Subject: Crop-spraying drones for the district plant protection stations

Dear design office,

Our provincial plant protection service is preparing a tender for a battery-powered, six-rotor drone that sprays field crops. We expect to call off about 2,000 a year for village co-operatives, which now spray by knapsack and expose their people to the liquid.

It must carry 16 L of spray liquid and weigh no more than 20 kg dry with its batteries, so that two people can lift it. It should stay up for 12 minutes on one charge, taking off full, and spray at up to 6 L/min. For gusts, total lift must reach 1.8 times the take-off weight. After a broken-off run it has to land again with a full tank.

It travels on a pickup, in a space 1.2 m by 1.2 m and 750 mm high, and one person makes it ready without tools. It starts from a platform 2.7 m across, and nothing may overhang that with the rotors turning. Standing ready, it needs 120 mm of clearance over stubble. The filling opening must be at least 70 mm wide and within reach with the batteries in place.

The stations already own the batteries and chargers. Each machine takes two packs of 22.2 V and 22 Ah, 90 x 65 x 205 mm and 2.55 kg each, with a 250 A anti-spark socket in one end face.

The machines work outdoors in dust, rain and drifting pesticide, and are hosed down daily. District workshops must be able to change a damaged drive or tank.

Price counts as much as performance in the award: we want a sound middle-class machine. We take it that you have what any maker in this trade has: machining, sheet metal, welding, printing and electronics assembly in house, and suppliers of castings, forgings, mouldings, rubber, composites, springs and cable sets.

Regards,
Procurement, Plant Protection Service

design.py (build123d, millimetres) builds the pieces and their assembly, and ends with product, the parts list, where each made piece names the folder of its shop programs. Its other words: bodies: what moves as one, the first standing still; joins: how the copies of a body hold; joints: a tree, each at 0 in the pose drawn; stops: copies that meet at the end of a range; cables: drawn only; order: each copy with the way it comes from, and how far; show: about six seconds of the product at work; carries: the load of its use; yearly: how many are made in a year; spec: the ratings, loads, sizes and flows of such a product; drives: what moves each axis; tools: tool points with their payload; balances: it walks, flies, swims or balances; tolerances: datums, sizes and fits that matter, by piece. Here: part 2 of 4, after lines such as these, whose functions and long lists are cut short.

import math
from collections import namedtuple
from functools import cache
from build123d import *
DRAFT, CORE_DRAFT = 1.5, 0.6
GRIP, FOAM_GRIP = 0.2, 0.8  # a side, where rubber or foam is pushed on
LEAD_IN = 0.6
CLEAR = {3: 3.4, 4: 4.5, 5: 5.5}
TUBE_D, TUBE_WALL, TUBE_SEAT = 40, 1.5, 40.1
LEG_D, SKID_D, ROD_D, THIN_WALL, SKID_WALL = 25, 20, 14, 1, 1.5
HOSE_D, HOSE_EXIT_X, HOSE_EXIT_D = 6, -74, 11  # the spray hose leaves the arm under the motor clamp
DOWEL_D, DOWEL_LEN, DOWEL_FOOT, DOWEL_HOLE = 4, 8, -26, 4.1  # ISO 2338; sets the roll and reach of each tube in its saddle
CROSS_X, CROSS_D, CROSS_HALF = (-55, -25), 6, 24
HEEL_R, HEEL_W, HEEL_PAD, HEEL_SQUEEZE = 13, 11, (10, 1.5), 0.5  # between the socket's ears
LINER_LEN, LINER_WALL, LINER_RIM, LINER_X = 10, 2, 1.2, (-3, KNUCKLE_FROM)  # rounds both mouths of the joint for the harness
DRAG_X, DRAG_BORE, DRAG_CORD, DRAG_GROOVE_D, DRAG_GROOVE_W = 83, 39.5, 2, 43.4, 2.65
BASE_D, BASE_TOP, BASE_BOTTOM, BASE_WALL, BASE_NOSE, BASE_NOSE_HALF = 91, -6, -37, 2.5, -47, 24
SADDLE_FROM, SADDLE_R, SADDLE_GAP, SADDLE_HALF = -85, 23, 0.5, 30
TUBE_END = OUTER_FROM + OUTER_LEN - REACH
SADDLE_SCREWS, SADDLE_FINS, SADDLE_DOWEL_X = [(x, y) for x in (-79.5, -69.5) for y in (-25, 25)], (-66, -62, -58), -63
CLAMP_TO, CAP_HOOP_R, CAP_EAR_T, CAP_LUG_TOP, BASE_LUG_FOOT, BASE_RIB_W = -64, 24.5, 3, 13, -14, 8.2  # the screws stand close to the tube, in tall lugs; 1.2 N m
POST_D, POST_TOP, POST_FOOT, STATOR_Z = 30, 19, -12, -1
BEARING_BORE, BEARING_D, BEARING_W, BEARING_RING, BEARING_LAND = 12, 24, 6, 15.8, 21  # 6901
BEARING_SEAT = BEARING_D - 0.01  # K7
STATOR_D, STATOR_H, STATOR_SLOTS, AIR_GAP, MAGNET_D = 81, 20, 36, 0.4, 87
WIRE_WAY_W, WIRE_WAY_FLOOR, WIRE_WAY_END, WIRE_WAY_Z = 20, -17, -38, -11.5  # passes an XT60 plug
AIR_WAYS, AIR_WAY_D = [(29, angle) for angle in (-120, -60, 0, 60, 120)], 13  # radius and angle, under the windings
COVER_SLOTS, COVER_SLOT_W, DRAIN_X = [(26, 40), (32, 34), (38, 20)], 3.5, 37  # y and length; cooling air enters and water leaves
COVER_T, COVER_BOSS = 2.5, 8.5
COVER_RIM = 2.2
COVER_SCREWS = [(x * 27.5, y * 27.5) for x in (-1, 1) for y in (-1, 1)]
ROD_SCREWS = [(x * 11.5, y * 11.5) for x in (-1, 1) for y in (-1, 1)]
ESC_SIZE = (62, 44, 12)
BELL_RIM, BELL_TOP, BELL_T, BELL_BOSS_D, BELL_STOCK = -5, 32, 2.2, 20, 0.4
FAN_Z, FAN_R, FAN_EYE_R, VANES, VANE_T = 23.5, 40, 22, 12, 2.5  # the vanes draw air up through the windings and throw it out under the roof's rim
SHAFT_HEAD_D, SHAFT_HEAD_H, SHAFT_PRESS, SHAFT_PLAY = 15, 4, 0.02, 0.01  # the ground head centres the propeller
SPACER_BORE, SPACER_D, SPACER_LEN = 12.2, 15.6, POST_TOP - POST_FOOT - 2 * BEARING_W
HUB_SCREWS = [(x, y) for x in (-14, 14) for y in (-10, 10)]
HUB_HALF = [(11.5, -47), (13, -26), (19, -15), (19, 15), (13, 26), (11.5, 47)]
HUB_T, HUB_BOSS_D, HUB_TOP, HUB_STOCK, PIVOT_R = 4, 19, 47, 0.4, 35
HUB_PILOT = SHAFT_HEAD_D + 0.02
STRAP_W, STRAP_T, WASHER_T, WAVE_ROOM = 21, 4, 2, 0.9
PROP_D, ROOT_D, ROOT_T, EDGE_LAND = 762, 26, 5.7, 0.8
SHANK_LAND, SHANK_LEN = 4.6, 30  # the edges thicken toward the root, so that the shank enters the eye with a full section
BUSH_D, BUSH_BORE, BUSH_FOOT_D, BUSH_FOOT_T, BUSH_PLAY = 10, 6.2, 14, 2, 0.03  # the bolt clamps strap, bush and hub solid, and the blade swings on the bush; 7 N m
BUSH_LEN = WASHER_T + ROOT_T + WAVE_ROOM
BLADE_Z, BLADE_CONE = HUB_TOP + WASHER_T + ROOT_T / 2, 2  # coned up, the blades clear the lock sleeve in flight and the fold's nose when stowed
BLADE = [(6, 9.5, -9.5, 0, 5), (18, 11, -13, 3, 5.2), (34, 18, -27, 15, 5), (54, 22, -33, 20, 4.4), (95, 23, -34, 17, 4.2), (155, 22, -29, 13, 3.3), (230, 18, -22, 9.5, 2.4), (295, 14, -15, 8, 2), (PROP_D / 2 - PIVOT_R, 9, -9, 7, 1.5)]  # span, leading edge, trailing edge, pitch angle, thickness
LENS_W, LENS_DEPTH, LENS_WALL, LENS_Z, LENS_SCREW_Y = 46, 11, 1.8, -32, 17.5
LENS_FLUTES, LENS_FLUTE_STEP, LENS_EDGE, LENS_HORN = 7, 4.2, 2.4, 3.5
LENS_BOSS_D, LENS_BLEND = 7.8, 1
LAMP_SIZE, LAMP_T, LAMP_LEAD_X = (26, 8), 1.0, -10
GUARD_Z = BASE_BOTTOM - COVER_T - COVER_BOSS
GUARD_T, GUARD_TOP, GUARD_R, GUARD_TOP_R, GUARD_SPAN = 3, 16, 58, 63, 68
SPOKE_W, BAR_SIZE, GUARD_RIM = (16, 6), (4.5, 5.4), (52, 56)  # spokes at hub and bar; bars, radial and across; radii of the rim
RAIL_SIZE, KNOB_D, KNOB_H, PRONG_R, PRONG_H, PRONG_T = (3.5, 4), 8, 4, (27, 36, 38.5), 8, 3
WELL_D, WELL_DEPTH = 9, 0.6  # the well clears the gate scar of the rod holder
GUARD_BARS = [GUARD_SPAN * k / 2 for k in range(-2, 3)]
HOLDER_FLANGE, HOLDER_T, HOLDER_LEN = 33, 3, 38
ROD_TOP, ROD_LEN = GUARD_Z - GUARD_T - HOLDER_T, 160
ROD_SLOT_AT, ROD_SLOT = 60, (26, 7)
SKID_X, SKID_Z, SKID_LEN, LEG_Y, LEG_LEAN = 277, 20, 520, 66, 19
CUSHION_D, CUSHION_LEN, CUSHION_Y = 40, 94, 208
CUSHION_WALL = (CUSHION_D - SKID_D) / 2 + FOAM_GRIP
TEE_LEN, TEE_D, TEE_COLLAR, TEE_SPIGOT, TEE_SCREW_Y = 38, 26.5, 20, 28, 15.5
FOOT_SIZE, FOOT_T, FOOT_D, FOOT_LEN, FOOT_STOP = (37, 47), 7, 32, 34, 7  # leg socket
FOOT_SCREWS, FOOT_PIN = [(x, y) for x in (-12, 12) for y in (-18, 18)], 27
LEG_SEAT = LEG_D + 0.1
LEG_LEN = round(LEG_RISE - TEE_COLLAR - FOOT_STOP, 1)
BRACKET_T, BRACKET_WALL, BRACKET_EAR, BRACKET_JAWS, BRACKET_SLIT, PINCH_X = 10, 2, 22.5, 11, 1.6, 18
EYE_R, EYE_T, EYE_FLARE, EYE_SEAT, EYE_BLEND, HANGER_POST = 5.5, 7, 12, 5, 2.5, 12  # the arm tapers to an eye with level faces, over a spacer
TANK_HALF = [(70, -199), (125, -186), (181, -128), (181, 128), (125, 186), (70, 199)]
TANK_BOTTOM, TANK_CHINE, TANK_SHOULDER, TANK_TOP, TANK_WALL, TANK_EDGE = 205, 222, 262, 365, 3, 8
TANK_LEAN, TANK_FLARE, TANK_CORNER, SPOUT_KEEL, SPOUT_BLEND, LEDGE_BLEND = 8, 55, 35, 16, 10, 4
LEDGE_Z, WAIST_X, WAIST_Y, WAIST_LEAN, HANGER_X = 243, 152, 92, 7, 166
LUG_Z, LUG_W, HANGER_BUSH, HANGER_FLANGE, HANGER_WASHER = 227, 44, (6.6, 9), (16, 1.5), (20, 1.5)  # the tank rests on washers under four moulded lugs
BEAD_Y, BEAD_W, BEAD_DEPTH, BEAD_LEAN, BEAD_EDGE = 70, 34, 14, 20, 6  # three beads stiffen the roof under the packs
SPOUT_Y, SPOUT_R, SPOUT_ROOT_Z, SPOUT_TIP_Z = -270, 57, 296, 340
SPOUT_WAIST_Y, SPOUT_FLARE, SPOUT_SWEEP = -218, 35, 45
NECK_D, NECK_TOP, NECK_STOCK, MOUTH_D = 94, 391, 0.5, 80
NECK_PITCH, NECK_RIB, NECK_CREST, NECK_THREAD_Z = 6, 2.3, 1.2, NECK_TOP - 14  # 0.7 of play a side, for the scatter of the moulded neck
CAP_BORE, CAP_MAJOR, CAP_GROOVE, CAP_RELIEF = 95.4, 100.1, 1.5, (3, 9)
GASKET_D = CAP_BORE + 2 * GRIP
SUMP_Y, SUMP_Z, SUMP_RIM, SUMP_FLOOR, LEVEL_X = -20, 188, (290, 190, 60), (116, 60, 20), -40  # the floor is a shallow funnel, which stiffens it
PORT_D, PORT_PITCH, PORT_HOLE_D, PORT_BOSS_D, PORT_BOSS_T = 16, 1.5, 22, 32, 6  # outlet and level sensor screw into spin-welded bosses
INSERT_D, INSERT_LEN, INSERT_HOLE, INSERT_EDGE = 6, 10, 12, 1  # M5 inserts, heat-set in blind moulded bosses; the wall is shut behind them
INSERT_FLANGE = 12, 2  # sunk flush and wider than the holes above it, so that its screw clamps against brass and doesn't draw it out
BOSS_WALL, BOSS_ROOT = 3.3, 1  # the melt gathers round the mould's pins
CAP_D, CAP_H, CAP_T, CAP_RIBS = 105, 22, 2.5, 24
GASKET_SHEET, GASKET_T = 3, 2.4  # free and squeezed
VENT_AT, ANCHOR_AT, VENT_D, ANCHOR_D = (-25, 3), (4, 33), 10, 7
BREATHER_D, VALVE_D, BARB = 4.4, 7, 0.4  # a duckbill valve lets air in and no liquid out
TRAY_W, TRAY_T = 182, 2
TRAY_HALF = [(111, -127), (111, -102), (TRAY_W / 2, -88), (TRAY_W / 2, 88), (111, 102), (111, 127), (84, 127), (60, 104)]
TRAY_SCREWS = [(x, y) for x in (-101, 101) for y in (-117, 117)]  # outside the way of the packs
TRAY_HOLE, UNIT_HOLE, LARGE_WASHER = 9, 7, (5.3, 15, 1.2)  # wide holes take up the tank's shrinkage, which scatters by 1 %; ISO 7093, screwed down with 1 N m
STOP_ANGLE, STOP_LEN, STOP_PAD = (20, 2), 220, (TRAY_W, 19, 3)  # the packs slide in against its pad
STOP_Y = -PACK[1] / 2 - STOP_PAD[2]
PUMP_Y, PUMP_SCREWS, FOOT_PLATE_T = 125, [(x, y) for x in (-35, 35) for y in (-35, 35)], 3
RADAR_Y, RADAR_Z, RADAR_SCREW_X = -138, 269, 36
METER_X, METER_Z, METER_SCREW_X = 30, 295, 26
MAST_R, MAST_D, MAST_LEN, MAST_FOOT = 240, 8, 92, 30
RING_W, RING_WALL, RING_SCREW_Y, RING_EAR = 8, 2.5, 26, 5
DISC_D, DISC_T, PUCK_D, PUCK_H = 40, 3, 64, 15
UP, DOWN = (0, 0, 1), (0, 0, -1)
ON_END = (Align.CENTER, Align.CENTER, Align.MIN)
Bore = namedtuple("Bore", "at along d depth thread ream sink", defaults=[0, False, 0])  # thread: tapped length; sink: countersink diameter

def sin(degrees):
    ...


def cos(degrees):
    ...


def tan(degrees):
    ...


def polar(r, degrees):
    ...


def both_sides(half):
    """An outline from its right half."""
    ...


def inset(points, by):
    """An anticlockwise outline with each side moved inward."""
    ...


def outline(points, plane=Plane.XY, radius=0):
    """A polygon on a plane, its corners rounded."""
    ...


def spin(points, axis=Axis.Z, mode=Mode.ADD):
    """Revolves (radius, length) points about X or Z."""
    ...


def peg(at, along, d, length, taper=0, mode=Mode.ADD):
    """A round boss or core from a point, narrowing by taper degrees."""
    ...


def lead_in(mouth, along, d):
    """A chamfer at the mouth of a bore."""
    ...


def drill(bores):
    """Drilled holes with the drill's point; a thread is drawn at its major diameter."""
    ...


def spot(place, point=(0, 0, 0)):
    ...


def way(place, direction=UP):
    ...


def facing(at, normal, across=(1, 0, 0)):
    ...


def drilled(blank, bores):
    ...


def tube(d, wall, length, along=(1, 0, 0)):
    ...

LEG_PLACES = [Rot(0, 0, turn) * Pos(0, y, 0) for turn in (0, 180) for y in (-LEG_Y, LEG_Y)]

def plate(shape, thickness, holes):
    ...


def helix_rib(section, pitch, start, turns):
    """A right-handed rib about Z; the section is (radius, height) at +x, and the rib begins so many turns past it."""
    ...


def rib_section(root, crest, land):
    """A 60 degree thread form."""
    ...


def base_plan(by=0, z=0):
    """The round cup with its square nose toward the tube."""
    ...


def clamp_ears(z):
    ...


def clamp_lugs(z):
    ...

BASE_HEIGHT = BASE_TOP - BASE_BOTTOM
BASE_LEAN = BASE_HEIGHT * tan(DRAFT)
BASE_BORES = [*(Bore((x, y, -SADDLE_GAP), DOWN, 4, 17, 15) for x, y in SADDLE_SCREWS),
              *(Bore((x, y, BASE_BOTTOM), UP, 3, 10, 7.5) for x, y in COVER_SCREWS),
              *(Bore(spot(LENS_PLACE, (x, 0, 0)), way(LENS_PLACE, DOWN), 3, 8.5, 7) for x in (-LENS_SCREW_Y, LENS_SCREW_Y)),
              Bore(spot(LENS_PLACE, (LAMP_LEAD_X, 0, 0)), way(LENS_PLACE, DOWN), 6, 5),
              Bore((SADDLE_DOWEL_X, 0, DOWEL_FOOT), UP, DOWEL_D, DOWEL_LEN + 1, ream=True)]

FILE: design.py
@cache
def motor_base_casting():
    with BuildPart() as room:
        for by, z in ((BASE_WALL + BASE_LEAN, BASE_BOTTOM), (BASE_WALL + BASE_LEAN + 0.5, BASE_TOP - BASE_WALL)):
            with BuildSketch(Plane.XY.offset(z)):
                add(base_plan(by))
        loft(ruled=True)
        with BuildSketch(Plane.XY.offset(BASE_BOTTOM)):
            for x, y in COVER_SCREWS:
                SlotCenterPoint((1.25 * x, 1.25 * y), (x, y), 7)
        extrude(amount=BASE_HEIGHT, taper=-1, mode=Mode.SUBTRACT)
        with BuildSketch(Plane.XY.offset(BASE_BOTTOM)):  # pads behind the lens screws
            with Locations([(BASE_NOSE, side * (LENS_SCREW_Y + 2)) for side in (1, -1)]):
                RectangleRounded(12, 10, 1.5)
        extrude(amount=BASE_HEIGHT, taper=-1.5, mode=Mode.SUBTRACT)
        peg((0, 0, POST_FOOT), UP, POST_D, 5, -3, Mode.SUBTRACT)
    with BuildPart() as piece:
        for by, z in ((0, BASE_TOP), (BASE_LEAN, BASE_BOTTOM)):
            with BuildSketch(Plane.XY.offset(z)):
                add(base_plan(by))
        loft(ruled=True)
        with BuildPart() as saddle:
            fins = [p for x in SADDLE_FINS for p in ((SADDLE_R, x - 1), (SADDLE_R + 1.2, x - 0.6), (SADDLE_R + 1.2, x + 0.6), (SADDLE_R, x + 1))]
            spin([(0, SADDLE_FROM + 0.2), (TUBE_D / 2, SADDLE_FROM + 0.2), (SADDLE_R, SADDLE_FROM + 0.8), *fins, (SADDLE_R, BASE_NOSE + 2), (0, BASE_NOSE + 2)], Axis.X)
            split(bisect_by=Plane.XY.offset(BASE_TOP), keep=Keep.BOTTOM)
        extrude(clamp_ears(BASE_TOP), -SADDLE_GAP - BASE_TOP, dir=UP, taper=DRAFT)
        extrude(clamp_ears(BASE_TOP), 2, dir=DOWN)
        with BuildSketch(Plane.XY.offset(BASE_TOP)):  # a rib under each clamp screw
            with Locations([(x, 0) for x, y in SADDLE_SCREWS if y > 0]):
                SlotOverall(2 * SADDLE_HALF - 0.6, BASE_RIB_W, rotation=90)
        extrude(amount=BASE_LUG_FOOT - BASE_TOP, taper=DRAFT)
        for x, y in SADDLE_SCREWS:
            for along in (UP, DOWN):
                peg((x, y, BASE_TOP), along, 2.7, 10, -DRAFT, Mode.SUBTRACT)
        peg((SADDLE_DOWEL_X, 0, DOWEL_FOOT), UP, 7.4, 5, -2 * DRAFT)
        add(room.part, mode=Mode.SUBTRACT)
        spin([(0, SADDLE_FROM - 1), (TUBE_D / 2, SADDLE_FROM - 1), (TUBE_D / 2, TUBE_END), (0, TUBE_END + 1)], Axis.X, Mode.SUBTRACT)
        spin([(0, BASE_TOP), (POST_D / 2 + 2.3, BASE_TOP), (POST_D / 2 + 2, STATOR_Z + 0.3), (POST_D / 2 + 0.8, STATOR_Z + 0.3), (POST_D / 2 + 0.3, POST_TOP), (0, POST_TOP)])
        spin([(0, POST_TOP), (BEARING_LAND / 2 + 0.6, POST_TOP), (BEARING_LAND / 2, BASE_TOP), (BEARING_LAND / 2 + 0.3, POST_FOOT), (0, POST_FOOT)], mode=Mode.SUBTRACT)
        for r, angle in AIR_WAYS:
            peg((*polar(r, angle), BASE_TOP), DOWN, AIR_WAY_D, BASE_WALL, mode=Mode.SUBTRACT)
        peg((HOSE_EXIT_X, 0, -TUBE_D / 2 + 2), DOWN, HOSE_EXIT_D - 0.3, 7, -2, Mode.SUBTRACT)
    return piece.part


def make_motor_base():
    with BuildPart() as piece:
        add(motor_base_casting())
        spin([(POST_D / 2, STATOR_Z), (POST_D, STATOR_Z), (POST_D, POST_TOP), (POST_D / 2 - 0.4, POST_TOP), (POST_D / 2, POST_TOP - 0.4)], mode=Mode.SUBTRACT)
        for z, inward in ((POST_TOP, -1), (POST_FOOT, 1)):
            spin([(0, z), (BEARING_SEAT / 2 + 0.4, z), (BEARING_SEAT / 2, z + inward * 0.4), (BEARING_SEAT / 2, z + inward * BEARING_W), (0, z + inward * BEARING_W)], mode=Mode.SUBTRACT)
        with BuildSketch(Plane.XY.offset(WIRE_WAY_FLOOR)):
            with Locations((WIRE_WAY_END, 0)):
                RectangleRounded(WIRE_WAY_END - TUBE_END + 10, WIRE_WAY_W, 5, align=(Align.MAX, Align.CENTER))
        extrude(amount=-WIRE_WAY_FLOOR, mode=Mode.SUBTRACT)
        drill(BASE_BORES)
    return piece.part


def make_clamp_cap():
    with BuildPart() as piece:
        spin([(0, SADDLE_FROM + 0.2), (TUBE_D / 2, SADDLE_FROM + 0.2), (CAP_HOOP_R, SADDLE_FROM + 0.8), (CAP_HOOP_R, CLAMP_TO - 0.6), (SADDLE_R - 0.5, CLAMP_TO + 2),
              (SADDLE_R - 0.5, BASE_NOSE - 1.5), (0, BASE_NOSE - 0.2)], Axis.X)
        split(bisect_by=Plane.XY.offset(SADDLE_GAP))
        extrude(clamp_ears(SADDLE_GAP), CAP_EAR_T, dir=UP, taper=DRAFT)
        extrude(clamp_lugs(SADDLE_GAP), CAP_LUG_TOP - SADDLE_GAP, dir=UP, taper=DRAFT)
        spin([(0, SADDLE_FROM - 1), (TUBE_D / 2, SADDLE_FROM - 1), (TUBE_D / 2, TUBE_END), (0, TUBE_END + 1)], Axis.X, Mode.SUBTRACT)
        for x, y in SADDLE_SCREWS:
            peg((x, y, CAP_LUG_TOP), DOWN, CLEAR[4] + 0.2, CAP_LUG_TOP, CORE_DRAFT, Mode.SUBTRACT)
    return piece.part


COVER_BORES = [Bore((x, y, GUARD_Z), UP, 3, 11, 9.5) for x, y in ROD_SCREWS]


@cache
def controller_cover_casting():
    with BuildPart() as piece:
        extrude(base_plan(BASE_LEAN, BASE_BOTTOM), COVER_T + COVER_RIM, dir=DOWN, taper=DRAFT)
        extrude(base_plan(BASE_LEAN + COVER_RIM, BASE_BOTTOM - COVER_T), COVER_RIM, dir=DOWN, taper=-2 * DRAFT, mode=Mode.SUBTRACT)
        with BuildSketch(Plane.XY.offset(BASE_BOTTOM)):
            for y, length in COVER_SLOTS:
                with GridLocations(1, 2 * y, 1, 2):
                    SlotOverall(length, COVER_SLOT_W)
            with Locations((DRAIN_X, 0)):
                SlotOverall(COVER_SLOTS[-1][1], COVER_SLOT_W, rotation=90)
        extrude(amount=-COVER_T, taper=-2 * DRAFT, mode=Mode.SUBTRACT)
        for x, y in ROD_SCREWS:
            peg((x, y, BASE_BOTTOM - COVER_T), DOWN, 7.6, COVER_BOSS, 3)
        for x, y in COVER_SCREWS:
            peg((x, y, BASE_BOTTOM), DOWN, CLEAR[3], COVER_T, -2 * DRAFT, Mode.SUBTRACT)
    return piece.part


def make_controller_cover():
    return drilled(controller_cover_casting(), COVER_BORES)


BELL_BORES = [Bore((x, y, BELL_TOP), DOWN, 4, 12, 10) for x, y in HUB_SCREWS]
BELL_ROOF, MAGNET_TOP = BELL_TOP - BELL_T, STATOR_Z + STATOR_H + 1.5
FAN_MOUTH = [(MAGNET_D / 2 - 0.9, FAN_Z), (FAN_R, BELL_ROOF)]  # from the skirt's edge to the roof's; the dies meet on this cone


def vanes(z, along, angles, start):
    """Radial walls from a level, narrowing as they go."""
    with BuildPart() as walls:
        with BuildSketch(Plane.XY.offset(z)):
            with Locations([Rot(0, 0, angle) * Pos(start, 0, 0) for angle in angles]):
                Rectangle(BASE_D / 2 + 2 - start, VANE_T, align=(Align.MIN, Align.CENTER))
        extrude(amount=BELL_TOP - FAN_Z, dir=along, taper=DRAFT)
    return walls.part


@cache
def motor_bell_casting():
    r, seat, top = BASE_D / 2 + BELL_STOCK, MAGNET_D / 2, BELL_TOP + BELL_STOCK
    angles = [360 * k / VANES for k in range(VANES)]
    with BuildPart() as fan:
        add(vanes(BELL_ROOF, DOWN, angles[::2], FAN_EYE_R))
        add(vanes(BELL_ROOF, DOWN, angles[1::2], BELL_BOSS_D / 2 - 1))
        spin([(0, FAN_Z), *FAN_MOUTH, (0, BELL_ROOF)], mode=Mode.INTERSECT)
    with BuildPart() as spokes:
        add(vanes(FAN_Z, UP, angles, FAN_R - 2))
        spin([FAN_MOUTH[0], (BASE_D / 2 - 0.3, FAN_Z), (FAN_R + 1.5, BELL_TOP - 0.3), (FAN_R, BELL_TOP - 0.3), FAN_MOUTH[1]], mode=Mode.INTERSECT)
    with BuildPart() as piece:
        spin([(BEARING_BORE / 2 - 0.4, POST_TOP - 0.3), (BEARING_RING / 2 - 0.3, POST_TOP - 0.3), (BEARING_RING / 2 + 0.5, POST_TOP + 1), (BELL_BOSS_D / 2 - 0.3, POST_TOP + 1), (BELL_BOSS_D / 2, BELL_ROOF),
              FAN_MOUTH[1], (FAN_R, top), (BEARING_BORE / 2 - 0.7, top)])
        spin([FAN_MOUTH[0], (seat - 0.3, BELL_RIM), (r + 0.2, BELL_RIM), (r - 0.15, FAN_Z)])
        add([fan.part, spokes.part])
        for x, y in HUB_SCREWS:
            peg((x, y, BELL_ROOF), DOWN, 8.6, BELL_ROOF - FAN_Z, 2 * DRAFT)
    return piece.part


def make_motor_bell():
    """With its magnets and shaft it is balanced to G6.3, by putty between the vanes."""
    with BuildPart() as piece:
        add(motor_bell_casting())
        spin([(0, BELL_RIM), (MAGNET_D / 2 + 0.4, BELL_RIM), (MAGNET_D / 2, BELL_RIM + 0.4), (MAGNET_D / 2, MAGNET_TOP), (MAGNET_D / 2 - 3, MAGNET_TOP), (MAGNET_D / 2 - 3, POST_TOP), (0, POST_TOP)], mode=Mode.SUBTRACT)
        spin([(BASE_D / 2, BELL_RIM), (BASE_D, BELL_RIM), (BASE_D, BELL_TOP + 1), (0, BELL_TOP + 1), (0, BELL_TOP), (BASE_D / 2, BELL_TOP)], mode=Mode.SUBTRACT)
        peg((0, 0, POST_TOP), UP, BEARING_BORE, BELL_TOP, mode=Mode.SUBTRACT)
        drill(BELL_BORES)
    return piece.part


SHAFT_END = POST_FOOT + 0.5  # short of the washer, so that the screw clamps both inner rings and the spacer to the bell
SHAFT_TOP = BELL_TOP + SHAFT_HEAD_H
SHAFT_BORES = [Bore((0, 0, SHAFT_END), UP, 5, 14, 11)]
SHAFT_PROFILE = [(BEARING_BORE / 2 - 0.5, SHAFT_END), ((BEARING_BORE - SHAFT_PLAY) / 2, SHAFT_END + 0.5), ((BEARING_BORE - SHAFT_PLAY) / 2, POST_TOP), ((BEARING_BORE + SHAFT_PRESS) / 2, POST_TOP + 0.5),
                 ((BEARING_BORE + SHAFT_PRESS) / 2, BELL_TOP), (SHAFT_HEAD_D / 2, BELL_TOP), (SHAFT_HEAD_D / 2, SHAFT_TOP - LEAD_IN), (SHAFT_HEAD_D / 2 - LEAD_IN, SHAFT_TOP)]


def make_motor_shaft():
    with BuildPart() as piece:
        spin([(0, SHAFT_END), *SHAFT_PROFILE, (0, SHAFT_TOP)])
        drill(SHAFT_BORES)
    return piece.part


def make_bearing_spacer():
    return tube(SPACER_D, (SPACER_D - SPACER_BORE) / 2, SPACER_LEN, UP)


PIVOT_PLACES = [(0, -PIVOT_R), (0, PIVOT_R)]
HUB_BORES = [Bore((x, y, HUB_TOP), DOWN, 6, 19.5, 17.5) for x, y in PIVOT_PLACES]


@cache
def propeller_hub_casting():
    foot, top = BELL_TOP - HUB_STOCK, HUB_TOP + HUB_STOCK
    with BuildPart() as piece:
        extrude(outline(both_sides(HUB_HALF), Plane.XY.offset(foot), 9), HUB_T + HUB_STOCK, dir=UP, taper=DRAFT)
        for x, y in PIVOT_PLACES:
            peg((x, y, top), DOWN, HUB_BOSS_D - 1, top - BELL_TOP - HUB_T, -2 * DRAFT)
            peg((x, y, top), DOWN, BUSH_FOOT_D - 0.8, BUSH_FOOT_T, 2 * DRAFT, Mode.SUBTRACT)
            peg((x, y, top), DOWN, 4.6, top - foot, DRAFT, Mode.SUBTRACT)
        peg((0, 0, foot), UP, SHAFT_HEAD_D - 0.6, HUB_T + HUB_STOCK, DRAFT, Mode.SUBTRACT)
        for x, y in HUB_SCREWS:
            peg((x, y, foot), UP, CLEAR[4] + 0.2, HUB_T + HUB_STOCK, DRAFT, Mode.SUBTRACT)
    return piece.part


def make_propeller_hub():
    with BuildPart() as piece:
        add(propeller_hub_casting())
        split(bisect_by=Plane.XY.offset(BELL_TOP))
        split(bisect_by=Plane.XY.offset(HUB_TOP), keep=Keep.BOTTOM)
        peg((0, 0, BELL_TOP), UP, HUB_PILOT, HUB_T, mode=Mode.SUBTRACT)
        for x, y in PIVOT_PLACES:
            peg((x, y, HUB_TOP), DOWN, BUSH_FOOT_D, BUSH_FOOT_T, mode=Mode.SUBTRACT)
        drill(HUB_BORES)
    return piece.part


BUSH_PROFILE = [(BUSH_D / 2 - LEAD_IN / 2, BUSH_LEN), (BUSH_D / 2, BUSH_LEN - LEAD_IN / 2), (BUSH_D / 2, 0), ((BUSH_FOOT_D - BUSH_PLAY) / 2, 0),
                ((BUSH_FOOT_D - BUSH_PLAY) / 2, LEAD_IN / 2 - BUSH_FOOT_T), ((BUSH_FOOT_D - BUSH_PLAY - LEAD_IN) / 2, -BUSH_FOOT_T)]


def make_blade_bush():
    with BuildPart() as piece:
        spin([(BUSH_BORE / 2, BUSH_LEN), *BUSH_PROFILE, (BUSH_BORE / 2, -BUSH_FOOT_T)])
    return piece.part


STRAP_HOLES = [(at, BUSH_BORE) for at in PIVOT_PLACES]


def make_propeller_strap():
    with BuildSketch() as shape:
        SlotCenterToCenter(2 * PIVOT_R, STRAP_W, rotation=90)
    return plate(shape.sketch, STRAP_T, STRAP_HOLES)


def blade_station(station, hand, shares, skin):
    """Points on the camber line (skin 0), back (1) or face (-1) of a section, at shares of the chord from the leading edge."""
    span, lead, trail, angle, thick = station
    rise = (span - BLADE[0][0]) * tan(BLADE_CONE)
    camber = 0.035 * (lead - trail) * min(angle / 5, 1)
    land = EDGE_LAND + (SHANK_LAND - EDGE_LAND) * cos(90 * min((span - BLADE[0][0]) / SHANK_LEN, 1)) ** 2
    points = []
    for s in shares:
        y = lead + (trail - lead) * s
        body = 2.6 * math.sqrt(s) * (1 - s) * (thick - land) + land
        points.append((hand * y, rise + y * tan(angle) + camber * (4 * s * (1 - s) - 0.8) + skin * body / 2))
    return points


CHORD_SHARES = [0, 0.08, 0.2, 0.35, 0.55, 0.78, 1]


def blade_stations(count=24):
    """Sections at even steps, on curves through the given ones that never overshoot them."""
    steps = [b[0] - a[0] for a, b in zip(BLADE, BLADE[1:])]
    rates = [[(v - u) / h for u, v in zip(a, b)] for a, b, h in zip(BLADE, BLADE[1:], steps)]
    slopes = [rates[0], *([2 * p * q / (p + q) if p * q > 0 else 0 for p, q in zip(a, b)] for a, b in zip(rates, rates[1:])), rates[-1]]
    stations = []
    for i in range(count):
        x = BLADE[0][0] + sum(steps) * i / (count - 1)
        k = min(sum(row[0] <= x for row in BLADE), len(steps)) - 1
        t, h = (x - BLADE[k][0]) / steps[k], steps[k]
        stations.append([(1 + 2 * t) * (1 - t) ** 2 * a + t * (1 - t) ** 2 * h * p + t * t * (3 - 2 * t) * b + t * t * (t - 1) * h * q
                         for a, b, p, q in zip(BLADE[k], BLADE[k + 1], slopes[k], slopes[k + 1])])
    return stations


def blade(hand):
    """hand 1 turns anticlockwise seen from above; blades are fitted in pairs, matched within 5 g mm."""
    sections = []
    for station in blade_stations():
        back, face = ([Vector(station[0], *p) for p in blade_station(station, hand, CHORD_SHARES, skin)] for skin in (1, -1))
        sections.append(Wire([Edge.make_spline(back, parameters=CHORD_SHARES), Edge.make_line(back[-1], face[-1]),
                              Edge.make_spline(face[::-1], parameters=[1 - s for s in CHORD_SHARES[::-1]]), Edge.make_line(face[0], back[0])]))
    with BuildPart() as piece:
        add(Solid.make_loft(sections))
        for along in (UP, DOWN):
            peg((0, 0, 0), along, ROOT_D, ROOT_T / 2, DRAFT)
        Cylinder(BUSH_D / 2 + 0.1, 2 * ROOT_T, mode=Mode.SUBTRACT)
    return piece.part


def make_blade_ccw():
    return blade(1)


def make_blade_cw():
    return blade(-1)


def lens_plan(by=0):
    """A rounded bar whose ends rise beside the tube saddle."""
    with BuildSketch() as plan:
        with Locations((0, 4)):
            RectangleRounded(LENS_W - 2 * by, 23 - 2 * by, 5 - by)
        with Locations((0, -LENS_Z)):
            Circle(SADDLE_R + 1.5 + by, mode=Mode.SUBTRACT)
        fillet(plan.vertices().group_by(Axis.Y)[-1], LENS_HORN - by)
    return plan.sketch


def make_lamp_lens():
    roof = LENS_DEPTH - LENS_WALL
    with BuildPart() as boss:
        peg((0, 0, 0), UP, LENS_BOSS_D, roof, -1)
        peg((0, 0, roof), UP, 2 * LENS_BOSS_D, LENS_WALL)
        fillet(min(level_edges(boss.part, roof), key=lambda e: e.length), LENS_BLEND)
    with BuildPart() as room:
        extrude(lens_plan(LENS_WALL), roof, dir=UP, taper=1)
        fillet(room.edges().group_by(Axis.Z)[-1], LENS_BLEND)
        with GridLocations(2 * LENS_SCREW_Y, 1, 2, 1):
            add(boss.part, mode=Mode.SUBTRACT)
    with BuildPart() as piece:
        extrude(lens_plan(), LENS_DEPTH, dir=UP, taper=1)
        fillet(piece.edges().group_by(Axis.Z)[-1], LENS_EDGE)
        with BuildSketch(Plane.XZ):
            with Locations((0, LENS_DEPTH - 1.5)):
                with GridLocations(LENS_FLUTE_STEP, 1, LENS_FLUTES, 1):
                    Circle(2)
        extrude(amount=6, both=True)
        add(room.part, mode=Mode.SUBTRACT)
        for x in (-LENS_SCREW_Y, LENS_SCREW_Y):
            peg((x, 0, 0), UP, CLEAR[3], LENS_DEPTH, -CORE_DRAFT, Mode.SUBTRACT)
    return piece.part


def make_lamp_board():
    with BuildSketch() as shape:
        Rectangle(*LAMP_SIZE)
    return plate(shape.sketch, LAMP_T, [])


GUARD_CONE = [(GUARD_R, GUARD_Z), (GUARD_TOP_R, GUARD_TOP)]


def sector(inner, outer, half_angle, z=0):
    with BuildSketch(Plane.XY.offset(z)) as plan:
        with BuildLine():
            rim = [CenterArc((0, 0), r, -half_angle, 2 * half_angle) for r in (inner, outer)]
            for end in (0, 1):
                Line(rim[0] @ end, rim[1] @ end)
        make_face()
    return plan.sketch


def make_motor_guard():
    """Five tapered spokes in a rim carry five bars and a rail; the outer spokes have a prong that bears on the motor's cover at a knock."""
    (deep, wide), (root, tip), (foot, peak, back) = BAR_SIZE, SPOKE_W, PRONG_R
    spokes = [Rot(0, 0, angle) for angle in GUARD_BARS]
    with BuildPart() as bars:
        with BuildSketch(Plane.XY.offset(GUARD_Z)):
            with Locations([spoke * Pos(GUARD_R, 0, 0) for spoke in spokes]):
                Rectangle(20, wide)
        extrude(amount=GUARD_TOP - GUARD_Z, taper=0.8)
        spin([*GUARD_CONE, (GUARD_TOP_R - deep, GUARD_TOP), (GUARD_R - deep, GUARD_Z)], mode=Mode.INTERSECT)
    with BuildPart() as rail:
        spin([(0, GUARD_TOP), (GUARD_TOP_R + RAIL_SIZE[0] - 0.2, GUARD_TOP), (GUARD_TOP_R + RAIL_SIZE[0], GUARD_TOP - RAIL_SIZE[1]), (0, GUARD_TOP - RAIL_SIZE[1])])
        extrude(sector(GUARD_R, 2 * GUARD_R, GUARD_SPAN + 1, GUARD_TOP - RAIL_SIZE[1]), RAIL_SIZE[1], dir=UP, mode=Mode.INTERSECT)
        for side in (1, -1):
            peg((*polar(GUARD_TOP_R + 0.5, side * GUARD_SPAN), GUARD_TOP - RAIL_SIZE[1]), UP, KNOB_D, RAIL_SIZE[1] + KNOB_H, DRAFT)
        fillet(rail.edges().group_by(Axis.Z)[-1], 1.5)
        spin([(0, GUARD_Z), *GUARD_CONE, (GUARD_TOP_R + 0.3, GUARD_TOP + KNOB_H), (0, GUARD_TOP + KNOB_H)], mode=Mode.SUBTRACT)
    with BuildPart() as piece:
        with BuildSketch(Plane.XY.offset(GUARD_Z)):
            RectangleRounded(HOLDER_FLANGE, HOLDER_FLANGE, 5)
            with Locations(spokes):
                add(outline([(0, -root / 2), (GUARD_R, -tip / 2), (GUARD_R, tip / 2), (0, root / 2)]))
            add(sector(*GUARD_RIM, GUARD_SPAN))
            Circle(GUARD_R, mode=Mode.INTERSECT)
            with Locations(ROD_SCREWS):
                Circle(CLEAR[3] / 2, mode=Mode.SUBTRACT)
        extrude(amount=-GUARD_T)
        for spoke in (spokes[0], spokes[-1]):
            for start, z, by in ((foot, 0, 0), (peak, PRONG_H, PRONG_H * tan(DRAFT))):
                with BuildSketch(Plane(spoke).offset(GUARD_Z + z)):
                    with Locations((start, 0)):
                        Rectangle(back - by - start, PRONG_T - 2 * by, align=(Align.MIN, Align.CENTER))
            loft(ruled=True)
        add([bars.part, rail.part])
        peg((0, 0, GUARD_Z - GUARD_T), UP, WELL_D, WELL_DEPTH, 45, Mode.SUBTRACT)
    return piece.part


def make_rod_holder():
    with BuildPart() as piece:
        with BuildSketch():
            RectangleRounded(HOLDER_FLANGE, HOLDER_FLANGE, 5)
            with Locations(ROD_SCREWS):
                Circle(CLEAR[3] / 2, mode=Mode.SUBTRACT)
        extrude(amount=HOLDER_T)
        peg((0, 0, 0), DOWN, 21, HOLDER_LEN, DRAFT)
        peg((0, 0, 0), DOWN, ROD_D + 0.1, HOLDER_LEN, -0.5, Mode.SUBTRACT)
        lead_in((0, 0, -HOLDER_LEN), UP, ROD_D + 0.8)
    return piece.part


def make_spray_rod():
    with BuildPart() as piece:
        add(tube(ROD_D, THIN_WALL, ROD_LEN, DOWN))
        with BuildSketch(Plane.YZ):
            with Locations((0, -ROD_SLOT_AT)):
                SlotOverall(*ROD_SLOT, rotation=90)
        extrude(amount=-ROD_D, mode=Mode.SUBTRACT)
    return piece.part


# ======================================================================== Landing gear

SKID_BORES = [Bore((0, SKID_LEN / 2 + leg + y, SKID_D / 2), DOWN, 3.2, 2.5) for leg in (-LEG_Y, LEG_Y) for y in (-TEE_SCREW_Y, TEE_SCREW_Y)]

LEG_BORES = [Bore((0, -LEG_D / 2, LEG_LEN + FOOT_STOP - FOOT_PIN), (0, 1, 0), 4.2, LEG_D + 1)]


def make_leg():
    return drilled(tube(LEG_D, THIN_WALL, LEG_LEN, UP), LEG_BORES)


def make_skid():
    return drilled(tube(SKID_D, SKID_WALL, SKID_LEN, (0, 1, 0)), SKID_BORES)


def make_skid_cushion():
    return tube(CUSHION_D, CUSHION_WALL, CUSHION_LEN, (0, 1, 0))


TEE_BORES = [Bore((0, y, TEE_D / 2), DOWN, 3, 6, 4.5) for y in (-TEE_SCREW_Y, TEE_SCREW_Y)]


@cache
def skid_tee_casting():
    spigot = LEG_D - 2 * THIN_WALL - 0.1
    with BuildPart() as piece:
        peg((0, -TEE_LEN / 2, 0), (0, 1, 0), TEE_D, TEE_LEN)
        peg((0, 0, 0), UP, LEG_D - 0.6, TEE_COLLAR)
        peg((0, 0, TEE_COLLAR), UP, spigot, TEE_SPIGOT - 1, CORE_DRAFT)
        peg((0, 0, TEE_COLLAR + TEE_SPIGOT - 1), UP, spigot - 2 * (TEE_SPIGOT - 1) * tan(CORE_DRAFT), 1, 25)
        peg((0, 0, TEE_COLLAR + TEE_SPIGOT), DOWN, spigot - 4, TEE_SPIGOT + TEE_COLLAR - TEE_D / 2 - 0.5, 1.5, Mode.SUBTRACT)
        for side in (1, -1):
            peg((0, 0, 0), (0, side, 0), SKID_D + 0.1, TEE_LEN / 2, -CORE_DRAFT, Mode.SUBTRACT)
            lead_in((0, side * TEE_LEN / 2, 0), (0, -side, 0), SKID_D + 0.2)
    return piece.part


def make_skid_tee():
    return drilled(skid_tee_casting(), TEE_BORES)


FOOT_FACE = Rot(0, LEG_LEAN, 0)  # the plate's underside, seen from the leg
FOOT_ACROSS = FOOT_D / 2 - 0.3 + (FOOT_LEN - FOOT_PIN + 3) * tan(1)  # the drafted wall at the cross bolt
FOOT_BORES = [*(Bore(spot(FOOT_FACE, (x, y, 0)), way(FOOT_FACE, DOWN), 4, 10.5, 8.5) for x, y in FOOT_SCREWS), Bore((0, -FOOT_D / 2, -FOOT_PIN), (0, 1, 0), 4.2, FOOT_D + 1)]


@cache
def leg_socket_casting():
    with BuildPart() as piece:
        for depth, by in ((0, 0), (FOOT_T, 0.4)):
            with BuildSketch(Plane(FOOT_FACE * Pos(depth * tan(LEG_LEAN), 0, -depth))):
                RectangleRounded(FOOT_SIZE[0] - 2 * by, FOOT_SIZE[1] - 2 * by, 5.5 - by)
        loft(ruled=True)
        peg((0, 0, -FOOT_LEN), UP, FOOT_D - 0.6, FOOT_LEN + 8, -1)
        split(bisect_by=Plane(FOOT_FACE), keep=Keep.BOTTOM)
        peg((0, 0, -FOOT_STOP - 0.3), DOWN, LEG_SEAT - 1.1, FOOT_LEN, -CORE_DRAFT, Mode.SUBTRACT)
        peg((0, 0, -FOOT_STOP - 0.3), UP, LEG_D - 3, 15, 2, Mode.SUBTRACT)
    return piece.part


def make_leg_socket():
    """Its cross bolt draws it tight on the leg, which comes out when the bolt is undone."""
    with BuildPart() as piece:
        add(leg_socket_casting())
        peg((0, 0, -FOOT_STOP), DOWN, LEG_SEAT, FOOT_LEN, mode=Mode.SUBTRACT)
        lead_in((0, 0, -FOOT_LEN), UP, LEG_SEAT)
        drill(FOOT_BORES)
    return piece.part


POST_Z = LEDGE_Z + HANGER_FLANGE[1]
EYE_Z = POST_Z + HANGER_POST + EYE_T / 2
BRACKET_ARM = (SKID_X - HANGER_X) * cos(LEG_LEAN) - (EYE_Z - SKID_Z) * sin(LEG_LEAN)
BRACKET_AT = (SKID_X - HANGER_X) * sin(LEG_LEAN) + (EYE_Z - SKID_Z) * cos(LEG_LEAN) - BRACKET_T / 2  # up the leg
BRACKET_EYE = Pos(-BRACKET_ARM, 0, BRACKET_T / 2) * FOOT_FACE * Pos(0, 0, EYE_T / 2)
BRACKET_PINCH = facing((PINCH_X, -BRACKET_JAWS / 2, BRACKET_T / 2), (0, -1, 0))
BRACKET_BORES = [Bore(spot(BRACKET_EYE, (0, 0, 0.1)), way(BRACKET_EYE, DOWN), CLEAR[5], EYE_T + 1),
                 Bore(spot(BRACKET_PINCH), (0, 1, 0), 3, BRACKET_JAWS + 4, BRACKET_JAWS + 2), Bore(spot(BRACKET_PINCH), (0, 1, 0), CLEAR[3], (BRACKET_JAWS - BRACKET_SLIT) / 2 + 0.1)]


def bracket_blank():
    """A disc round the leg, with a pinch ear outward and a tapered arm toward the tank."""
    x, y = polar(EYE_R, 90 + EYE_FLARE)
    root = y + (BRACKET_ARM - x) * tan(EYE_FLARE)
    with BuildSketch() as blank:
        Circle(LEG_D / 2 + BRACKET_WALL)
        Rectangle(BRACKET_EAR, BRACKET_JAWS, align=(Align.MIN, Align.CENTER))
        fillet([v for v in blank.vertices() if v.X > 0], 1.5)
        add(outline([(x - BRACKET_ARM, -y), (0, -root), (0, root), (x - BRACKET_ARM, y)]))
        fillet([v for v in blank.vertices() if -BRACKET_ARM < v.X < 0], BRACKET_T / 2)
        with Locations((-BRACKET_ARM, 0)):
            Circle(EYE_R)
    return blank.sketch


def make_tank_bracket():
    with BuildPart() as piece:
        extrude(bracket_blank(), BRACKET_T, dir=UP)
        with BuildSketch():
            Circle(LEG_SEAT / 2)
            Rectangle(2 * BRACKET_EAR, BRACKET_SLIT, align=(Align.MIN, Align.CENTER))
        extrude(amount=BRACKET_T, mode=Mode.SUBTRACT)
        split(bisect_by=Plane(BRACKET_EYE).offset(-EYE_T))
        with BuildSketch(Plane(BRACKET_EYE * Location(Plane.XZ))):  # seat of the hanger screw
            with Locations((EYE_SEAT + EYE_BLEND, 0)):
                RectangleRounded(4 * EYE_R, BRACKET_T, EYE_BLEND, align=(Align.MAX, Align.MIN))
        extrude(amount=LEG_D, both=True, mode=Mode.SUBTRACT)
        drill(BRACKET_BORES)
    return piece.part


# ======================================================================== Tank

TANK_PLAN = both_sides(TANK_HALF)


def tank_lean(z):
    return (z - TANK_SHOULDER) * tan(TANK_LEAN)


def level_edges(part, z):
    return [e for e in part.edges() if abs(e.bounding_box().min.Z - z) < 0.01 and e.bounding_box().size.Z < 0.01]


def bead_section(wall):
    """A groove across the roof, with its rounded edges."""
    top, edge = TANK_TOP - wall, BEAD_W / 2 + wall * tan(45 - BEAD_LEAN / 2)
    with BuildSketch() as section:
        add(outline(both_sides([(edge - BEAD_DEPTH * tan(BEAD_LEAN), top - BEAD_DEPTH), (edge, top), (edge + BEAD_EDGE + 1, top), (edge + BEAD_EDGE + 1, top + 5)])))
        fillet([v for v in section.vertices() if v.Y < top - 1], BEAD_EDGE + wall)
        fillet([v for v in section.vertices() if abs(abs(v.X) - edge) < 0.01 and abs(v.Y - top) < 0.01], BEAD_EDGE - wall)
    return section.sketch


def lug_pocket(wall):
    """The room for washer and nut under a lug."""
    with BuildPart() as pocket:
        with BuildSketch(Plane.XY.offset(LUG_Z + wall)):
            with Locations((WAIST_X - wall, 0)):
                RectangleRounded(60, LUG_W + 2 * wall, TANK_EDGE + wall, align=(Align.MIN, Align.CENTER))
        extrude(amount=SUMP_Z - LUG_Z)
        fillet(pocket.edges().group_by(Axis.Z)[-1], TANK_WALL + wall)
    return pocket.part


def blind_boss(wall):
    """The hole for an insert under z = 0, or the boss of this wall that closes round it."""
    r, root = INSERT_D / 2 + wall, BOSS_ROOT + INSERT_FLANGE[1]
    with BuildPart() as boss:
        peg((0, 0, 0), DOWN, 2 * r, INSERT_HOLE + wall)
        fillet(boss.edges().group_by(Axis.Z)[0], INSERT_EDGE + wall)
        if wall:
            peg((0, 0, -TANK_WALL), DOWN, 2 * (r + root), 2 * root, 45)
        else:
            peg((0, 0, 0), DOWN, *INSERT_FLANGE)
    return boss.part


@cache
def tank_body(wall=0):
    """The tank's skin, or the room that lies wall inside it."""
    bottom, top, r = TANK_BOTTOM + wall, TANK_TOP - wall, SPOUT_R - wall
    chine, shoulder = TANK_CHINE + wall * tan(TANK_FLARE / 2), TANK_SHOULDER - wall * tan(TANK_LEAN / 2)
    front, plan = TANK_HALF[0][1], inset(TANK_PLAN, wall)
    with BuildPart() as spout:
        with BuildSketch(Plane.XY.offset(top)) as flared:
            waist = SPOUT_WAIST_Y + wall * tan(SPOUT_FLARE / 2)
            add(outline(both_sides([(r, SPOUT_Y), (r, waist), (r + 60 * tan(SPOUT_FLARE), waist + 60), (r + 60 * tan(SPOUT_FLARE), waist + 110)])))
            fillet([v for v in flared.vertices() if abs(v.Y - waist) < 0.1], SPOUT_SWEEP + wall)
            with Locations((0, SPOUT_Y)):
                Circle(r)
        extrude(amount=SPOUT_ROOT_Z - top - 60)
        slope = math.degrees(math.atan2(SPOUT_TIP_Z - SPOUT_ROOT_Z, front - SPOUT_Y + SPOUT_R))
        split(bisect_by=Plane((0, front, SPOUT_ROOT_Z), z_dir=(0, sin(slope), cos(slope))).offset(wall))
        fillet(spout.faces().sort_by(Axis.Z)[0].edges(), SPOUT_KEEL - wall)
    with BuildPart() as body:
        extrude(outline(plan, Plane.XY.offset(chine), TANK_CORNER - wall), shoulder - chine, dir=UP)
        extrude(body.faces().sort_by(Axis.Z)[-1], top - shoulder, taper=TANK_LEAN)
        extrude(body.faces().sort_by(Axis.Z)[0], chine - bottom, taper=TANK_FLARE)
        fillet(level_edges(body.part, bottom) + level_edges(body.part, chine), TANK_EDGE - wall)
        add(spout.part)
        root = [e for e in body.edges(Select.NEW) if e.bounding_box().min.Z < top - 1 and abs(e.center().X) < 2 * SPOUT_R]
        fillet(root, SPOUT_BLEND + wall)
        for side in (1, -1):
            pocket = inset([(WAIST_X, WAIST_Y), (WAIST_X, -WAIST_Y), (WAIST_X + 70, -WAIST_Y - 35), (WAIST_X + 70, WAIST_Y + 35)], -wall)
            with BuildPart(mode=Mode.SUBTRACT) as waist:
                extrude(outline([(side * x, y) for x, y in pocket], Plane.XY.offset(LEDGE_Z - wall), 12 + wall), TANK_TOP - LEDGE_Z + 10, dir=UP, taper=-WAIST_LEAN)
                fillet(waist.edges().group_by(Axis.Z)[0], LEDGE_BLEND + wall)
        fillet(level_edges(body.part, top), TANK_EDGE - wall)
        peg((0, SPOUT_Y, top - 1), UP, NECK_D - 2 * wall, NECK_TOP + NECK_STOCK - TANK_TOP + 1)
        if wall:
            fillet([e for e in level_edges(body.part, top) if e.is_closed], wall)
            chamfer(body.edges().group_by(Axis.Z)[-1], BOSS_ROOT)
        with BuildSketch(Plane.YZ):
            with GridLocations(BEAD_Y, 1, 3, 1):
                add(bead_section(wall))
        extrude(amount=TANK_HALF[2][0], both=True, mode=Mode.SUBTRACT)
        for place in LEG_PLACES:
            add(place * lug_pocket(wall), mode=Mode.SUBTRACT)
        for size, z in ((SUMP_RIM, TANK_BOTTOM), (SUMP_FLOOR, SUMP_Z)):
            with BuildSketch(Plane.XY.offset(z + wall)):
                with Locations((0, SUMP_Y)):
                    RectangleRounded(*size)
        loft(ruled=True)
    return body.part


def on_tank_end(side, x, z):
    """A place on the leaning front (-1) or rear (1) wall."""
    return facing((x, side * (TANK_HALF[-1][1] - tank_lean(z)), z), (0, side * cos(TANK_LEAN), sin(TANK_LEAN)), (-side, 0, 0))


PUMP_PLACE = facing((0, PUMP_Y, TANK_BOTTOM), DOWN)
RADAR_PLACES = [facing((0, RADAR_Y, TANK_BOTTOM), DOWN), on_tank_end(-1, 0, RADAR_Z)]
METER_PLACE = on_tank_end(1, METER_X, METER_Z)
HANGERS = [p * Pos(HANGER_X, 0, LUG_Z) for p in LEG_PLACES]
TRAY_INSERTS = [Pos(x, y, TANK_TOP) for x, y in TRAY_SCREWS]
UNIT_INSERTS = [*(PUMP_PLACE * Pos(x, y, 0) for x, y in PUMP_SCREWS), *(p * Pos(x, 0, 0) for p in RADAR_PLACES for x in (-RADAR_SCREW_X, RADAR_SCREW_X)),
                *(METER_PLACE * Pos(x, 0, 0) for x in (-METER_SCREW_X, METER_SCREW_X))]
PORTS = [facing((x, SUMP_Y, SUMP_Z), DOWN) for x in (0, LEVEL_X)]
PORT_FACES = [p * Pos(0, 0, PORT_BOSS_T) for p in PORTS]
TANK_BORES = [Bore(spot(p), UP, PORT_HOLE_D, TANK_WALL + 1) for p in PORTS]


def tank_pins(wall=0):
    """The holes that the mould's pins leave, or the bosses that form round them."""
    r, length = HANGER_BUSH[1] / 2 + wall, LEDGE_Z - LUG_Z
    with BuildPart() as tunnel:
        Cylinder(r, length, align=ON_END)
        if wall:
            for z, along in ((TANK_WALL, UP), (length - TANK_WALL, DOWN)):
                peg((0, 0, z), along, 2 * (r + BOSS_ROOT), 2 * BOSS_ROOT, 45)
    return [place * shape for shape, places in ((blind_boss(wall), TRAY_INSERTS + UNIT_INSERTS), (tunnel.part, HANGERS)) for place in places]


@cache
def tank_skin():
    thread = rib_section(NECK_D / 2 - 0.3, NECK_D / 2 + NECK_RIB, NECK_CREST)
    with BuildPart() as skin:
        add(tank_body())
        add(tank_pins(), mode=Mode.SUBTRACT)
        for half in range(4):
            add(Pos(0, SPOUT_Y, NECK_THREAD_Z) * helix_rib(thread, NECK_PITCH, half / 2 - 0.25, 0.5))
    return skin.part


@cache
def tank_room():
    with BuildPart() as room:
        add(tank_body(TANK_WALL))
        add(tank_pins(BOSS_WALL), mode=Mode.SUBTRACT)
    return room.part


def make_tank():
    with BuildPart() as piece:
        add(tank_skin())
        add(tank_room(), mode=Mode.SUBTRACT)
        peg((0, SPOUT_Y, NECK_TOP), UP, CAP_D, 2 * NECK_STOCK, mode=Mode.SUBTRACT)
        peg((0, SPOUT_Y, NECK_TOP), DOWN, MOUTH_D, TANK_WALL + 1, mode=Mode.SUBTRACT)
        drill(TANK_BORES)
    return piece.part


STOPPERS = [(VENT_AT, VENT_D), (ANCHOR_AT, ANCHOR_D)]


@cache
def filler_cap_moulding():
    """About the middle of the face that presses the gasket."""
    r, rim = CAP_D / 2, CAP_T - CAP_H
    with BuildPart() as piece:
        spin([(0, 0), (CAP_BORE / 2, 0), (CAP_BORE / 2 + 0.35, rim), (r, rim), (r - 0.4, CAP_T - 1), (r - 2.5, CAP_T + 0.6), (r - 7, CAP_T + 0.6), (r - 7.6, CAP_T), (0, CAP_T)])
        with BuildSketch(Plane.XY.offset(rim)):
            with PolarLocations(r - 0.25, CAP_RIBS):
                Rectangle(3, 6.5)
        extrude(amount=CAP_H - 4, taper=1)
        for at, d in STOPPERS:
            peg((*at, 0), UP, d, CAP_T, mode=Mode.SUBTRACT)
    return piece.part


def make_filler_cap():
    """The thread runs out into a chamfer at each end."""
    minor, major, rim = CAP_BORE / 2 - LEAD_IN, CAP_MAJOR / 2, CAP_T - CAP_H
    flank = (major - minor) * tan(30)
    with BuildPart() as piece:
        add(filler_cap_moulding())
        spin([(0, -CAP_RELIEF[0]), (major, -CAP_RELIEF[0]), (major, -CAP_RELIEF[1]), (minor, -CAP_RELIEF[1] - flank), (0, -CAP_RELIEF[1] - flank)], mode=Mode.SUBTRACT)
        spin([(0, rim), (major + LEAD_IN, rim), (minor, rim + flank + LEAD_IN * tan(30)), (0, rim + flank + LEAD_IN * tan(30))], mode=Mode.SUBTRACT)
        for half in range(-2, 3):
            add(Pos(0, 0, NECK_THREAD_Z - NECK_TOP - GASKET_T) * helix_rib(rib_section(CAP_BORE / 2 - 0.2, CAP_MAJOR / 2 - 0.05, CAP_GROOVE), NECK_PITCH, half / 2, 0.5), mode=Mode.SUBTRACT)
    return piece.part


def make_vent_plug():
    """Two hollow stoppers on a tether, about the cap's top; the one with the tab breathes, through the valve in its foot."""
    run = Vector(ANCHOR_AT) - Vector(VENT_AT)
    with BuildPart() as piece:
        with BuildSketch():
            with Locations(VENT_AT, ANCHOR_AT):
                Circle(10.5)
            with Locations(Vector(VENT_AT) + run * 0.37):
                SlotOverall(run.length + 20, 6, rotation=math.degrees(math.atan2(run.Y, run.X)))
        extrude(amount=1.5)
        for at, d in STOPPERS:
            peg((*at, 1.5), UP, 13, 2, 10)
            peg((*at, 0), DOWN, d + 0.3, CAP_T + 0.1)
            peg((*at, -CAP_T - 0.1), DOWN, d + 2 * BARB, 2.4, 15)
            peg((*at, 3.5), DOWN, BREATHER_D, 7, 3, Mode.SUBTRACT)
        peg((*VENT_AT, 0), DOWN, VALVE_D, 2 * CAP_T, -DRAFT, Mode.SUBTRACT)
    return piece.part


def make_cap_gasket():
    return tube(GASKET_D, (GASKET_D - MOUTH_D) / 2, GASKET_SHEET, UP)


TRAY_HOLES = [(p, TRAY_HOLE) for p in TRAY_SCREWS] + [((x, y), 44) for x in (-45, 45) for y in (-58, 0, 58)]


def make_battery_tray():
    return plate(outline(both_sides(TRAY_HALF), radius=5), TRAY_T, TRAY_HOLES)


STOP_BORES = [Bore((x, y - STOP_Y, STOP_ANGLE[1]), DOWN, TRAY_HOLE, STOP_ANGLE[1] + 1) for x, y in TRAY_SCREWS if y < 0]


def stop_section():
    leg, wall = STOP_ANGLE
    return outline([(0, 0), (0, leg), (-wall, leg), (-wall, wall), (-leg, wall), (-leg, 0)])


def make_pack_stop():
    with BuildPart() as piece:
        with BuildSketch(Plane.YZ):
            add(stop_section())
        extrude(amount=STOP_LEN / 2, both=True)
        drill(STOP_BORES)
    return piece.part


# ======================================================================== Satellite mast

def mast_ring_section(foot):
    with BuildSketch() as section:
        Circle(TUBE_D / 2 + RING_WALL)
        Rectangle(2 * RING_SCREW_Y + 8, 2 * (RING_EAR + SADDLE_GAP))
        if foot:
            Rectangle(10, MAST_FOOT, align=(Align.CENTER, Align.MIN))
        Circle(TUBE_D / 2, mode=Mode.SUBTRACT)
        split(bisect_by=Plane.XZ.offset(-SADDLE_GAP), keep=Keep.BOTTOM)
        fillet([v for v in section.vertices() if v.Y > 1], 0.8)
    return section.sketch


def mast_ring(foot, bores):
    with BuildPart() as piece:
        extrude(mast_ring_section(foot), RING_W, dir=UP)
        drill(bores)
    return piece.part


MAST_CLAMP_BORES = [*(Bore((x, RING_EAR + SADDLE_GAP, RING_W / 2), (0, -1, 0), CLEAR[3], RING_EAR + 1) for x in (-RING_SCREW_Y, RING_SCREW_Y)), Bore((0, MAST_FOOT, RING_W / 2), (0, -1, 0), 4, 14, 12)]
MAST_STRAP_BORES = [Bore((x, RING_EAR + SADDLE_GAP, RING_W / 2), (0, -1, 0), 3, RING_EAR + 3, RING_EAR + 1.5) for x in (-RING_SCREW_Y, RING_SCREW_Y)]
MAST_BORES = [Bore((0, 0, 0), UP, 4, 12, 9), Bore((0, 0, MAST_LEN), DOWN, 3, 11, 8)]


def make_mast_clamp():
    return mast_ring(True, MAST_CLAMP_BORES)


def make_mast_strap():
    return mast_ring(False, MAST_STRAP_BORES)


def make_mast():
    with BuildPart() as piece:
        Cylinder(MAST_D / 2, MAST_LEN, align=ON_END)
        drill(MAST_BORES)
    return piece.part


DISC_BORES = [Bore((0, 0, DISC_T), DOWN, CLEAR[3], DISC_T + 1, sink=6.8)]


def make_mast_disc():
    with BuildPart() as piece:
        Cylinder(DISC_D / 2, DISC_T, align=ON_END)
        drill(DISC_BORES)
    return piece.part


# ======================================================================== Standard parts

HEADS = {"ISO4762": {3: (5.5, 3, 2.5), 4: (7, 4, 3), 5: (8.5, 5, 4), 6: (10, 6, 5)}, "ISO7380": {3: (5.7, 1.65, 2), 4: (7.6, 2.2, 2.5), 5: (9.5, 2.75, 3)},
         "ISO10642": {3: (6.72, 1.86, 2)}, "ISO4026": {4: (4, 0, 2)}, "TAPPING": {2.9: (5.5, 2.4, 1.8)}}


def screw(name):
    """By its catalogue name; the head bears on z = 0 and the shank points down."""
    kind, size = name.split()
    d, length = map(float, size.lstrip("M").split("x"))
    across, high, key = HEADS[kind][d]
    r, h = d / 2, across / 2
    tip = [(0, -length), (0.3, -length), (r, 0.8 * d - length)] if kind == "TAPPING" else [(0, -length), (0.76 * r, -length), (r, 0.24 * r - length)]
    head = {"ISO4762": [(r, 0), (h, 0), (h, 0.9 * high), (0.9 * h, high), (0, high)],
            "ISO7380": [(r, 0), (h, 0), (h, 0.15 * high), (0.9 * h, 0.4 * high), (0.41 * h, high), (0, high)],
            "TAPPING": [(r, 0), (h, 0), (h, 0.55 * high), (0.65 * h, high), (0, high)],
            "ISO10642": [(r, -high), (h, 0), (0, 0)], "ISO4026": [(r, 0), (0, 0)]}[kind]
    with BuildPart() as piece:
        spin(tip + head)
        with BuildSketch(Plane.XY.offset(head[-1][1])):
            RegularPolygon(key / 2, 6, major_radius=False)
        extrude(amount=-max(high * 0.55, 1), mode=Mode.SUBTRACT)
    return piece.part


def washer(bore, outside, thick):
    return tube(outside, (outside - bore) / 2, thick, UP)


def turned(points):
    with BuildPart() as piece:
        spin(points)
    return piece.part


def hexagon(flats, length, bore=0, stud=0, socket=0):
    """A nut or spacer on z = 0, with a stud below it."""
    with BuildPart() as piece:
        with BuildSketch():
            RegularPolygon(flats / 2, 6, major_radius=False)
        extrude(amount=length)
        if stud:
            peg((0, 0, 0), DOWN, bore, stud)
        peg((0, 0, length), DOWN, bore, socket or length, mode=Mode.SUBTRACT)
    return piece.part


def case(size, radius=3, edge=1, at=(0, 0, 0)):
    with BuildPart() as piece:
        with BuildSketch(Plane.XY.offset(at[2])):
            with Locations(at[:2]):
                RectangleRounded(size[0], size[1], radius)
        extrude(amount=size[2])
        chamfer(piece.edges().group_by(Axis.Z)[-1], edge)
    return piece.part


def make_cross_post():
    """Binding post, tapped M4."""
    with BuildPart() as piece:
        spin([(2, -2 * CROSS_HALF), (CROSS_D / 2, -2 * CROSS_HALF), (CROSS_D / 2, 0), (4.5, 0), (4.5, 0.8), (3, 2), (0, 2), (0, 12 - 2 * CROSS_HALF), (2, 12 - 2 * CROSS_HALF)])
        with Locations((0, 0, 2)):
            Box(4.5, 1, 2.4, mode=Mode.SUBTRACT)
            Box(1, 4.5, 2.4, mode=Mode.SUBTRACT)
    return piece.part


def make_dowel():
    r = DOWEL_D / 2
    return turned([(0, 0), (r - 0.4, 0), (r, 0.4), (r, DOWEL_LEN - 0.4), (r - 0.4, DOWEL_LEN), (0, DOWEL_LEN)])


def make_heel_pad():
    d, thick = HEEL_PAD
    return turned([(0, 0), (d / 2, 0), (0.42 * d, -thick), (0, -thick)])


def make_lock_nut(d, flats, metal, height):
    with BuildPart() as piece:
        with BuildSketch():
            RegularPolygon(flats / 2, 6, major_radius=False)
        extrude(amount=metal)
        spin([(0, metal), (0.47 * flats, metal), (0.4 * flats, height), (0, height)])
        peg((0, 0, 0), UP, d, height, mode=Mode.SUBTRACT)
    return piece.part


def mouth_liner(hole):
    """Its rounded rim lies under z = 0."""
    outside, bore = hole / 2 + GRIP, hole / 2 - LINER_WALL
    with BuildPart() as piece:
        spin([(bore, -LINER_RIM), (outside + 0.8, -LINER_RIM), (outside + 0.8, 0), (outside, 0), (outside, LINER_LEN), (bore + 1, LINER_LEN), (bore, LINER_LEN - 3)])
        fillet(piece.edges().group_by(Axis.Z)[0].sort_by(SortBy.RADIUS)[0], LINER_WALL)
    return piece.part


def make_lead_grommet():
    """Slit, so that it goes round the leads after their plug has passed; it is bedded in silicone."""
    with BuildPart() as piece:
        with BuildSketch(Plane.YZ):
            with Locations((0, WIRE_WAY_FLOOR)):
                Rectangle(WIRE_WAY_W + 2 * GRIP, SADDLE_GAP - WIRE_WAY_FLOOR, align=(Align.CENTER, Align.MIN))
            with Locations((0, WIRE_WAY_Z)):
                SlotOverall(16, 6.5, mode=Mode.SUBTRACT)
        extrude(amount=3)
    return piece.part


def make_drag_ring():
    with BuildPart() as piece:
        Torus((DRAG_BORE + DRAG_CORD) / 2, DRAG_CORD / 2)
    return piece.part


def make_bearing_outer():
    r, inside = BEARING_D / 2, BEARING_RING / 2 + 0.1
    return turned([(inside, 0.3), (r - 1.6, 0.3), (r - 1.6, 0), (r, 0), (r, BEARING_W), (r - 1.6, BEARING_W), (r - 1.6, BEARING_W - 0.3), (inside, BEARING_W - 0.3)])


def make_stator():
    r = STATOR_D / 2
    with BuildPart() as piece:
        spin([(POST_D / 2 + 0.02, 0), (r, 0), (r, STATOR_H), (POST_D / 2 + 0.02, STATOR_H)])
        with BuildSketch(Plane.XY.offset(-3)):
            with PolarLocations(r - 9, STATOR_SLOTS):
                RectangleRounded(12, 4, 1.5)
        extrude(amount=STATOR_H + 5.5)
        with PolarLocations(r, STATOR_SLOTS, 180 / STATOR_SLOTS):
            Box(28, 0.8, STATOR_H, align=ON_END, mode=Mode.SUBTRACT)
    return piece.part


DRIVE_SOCKET, PHASE_SOCKET = Pos(-3, 0, ESC_SIZE[2]) * Rot(0, 0, 180), Pos(17, -14, ESC_SIZE[2]) * Rot(0, 0, 90)
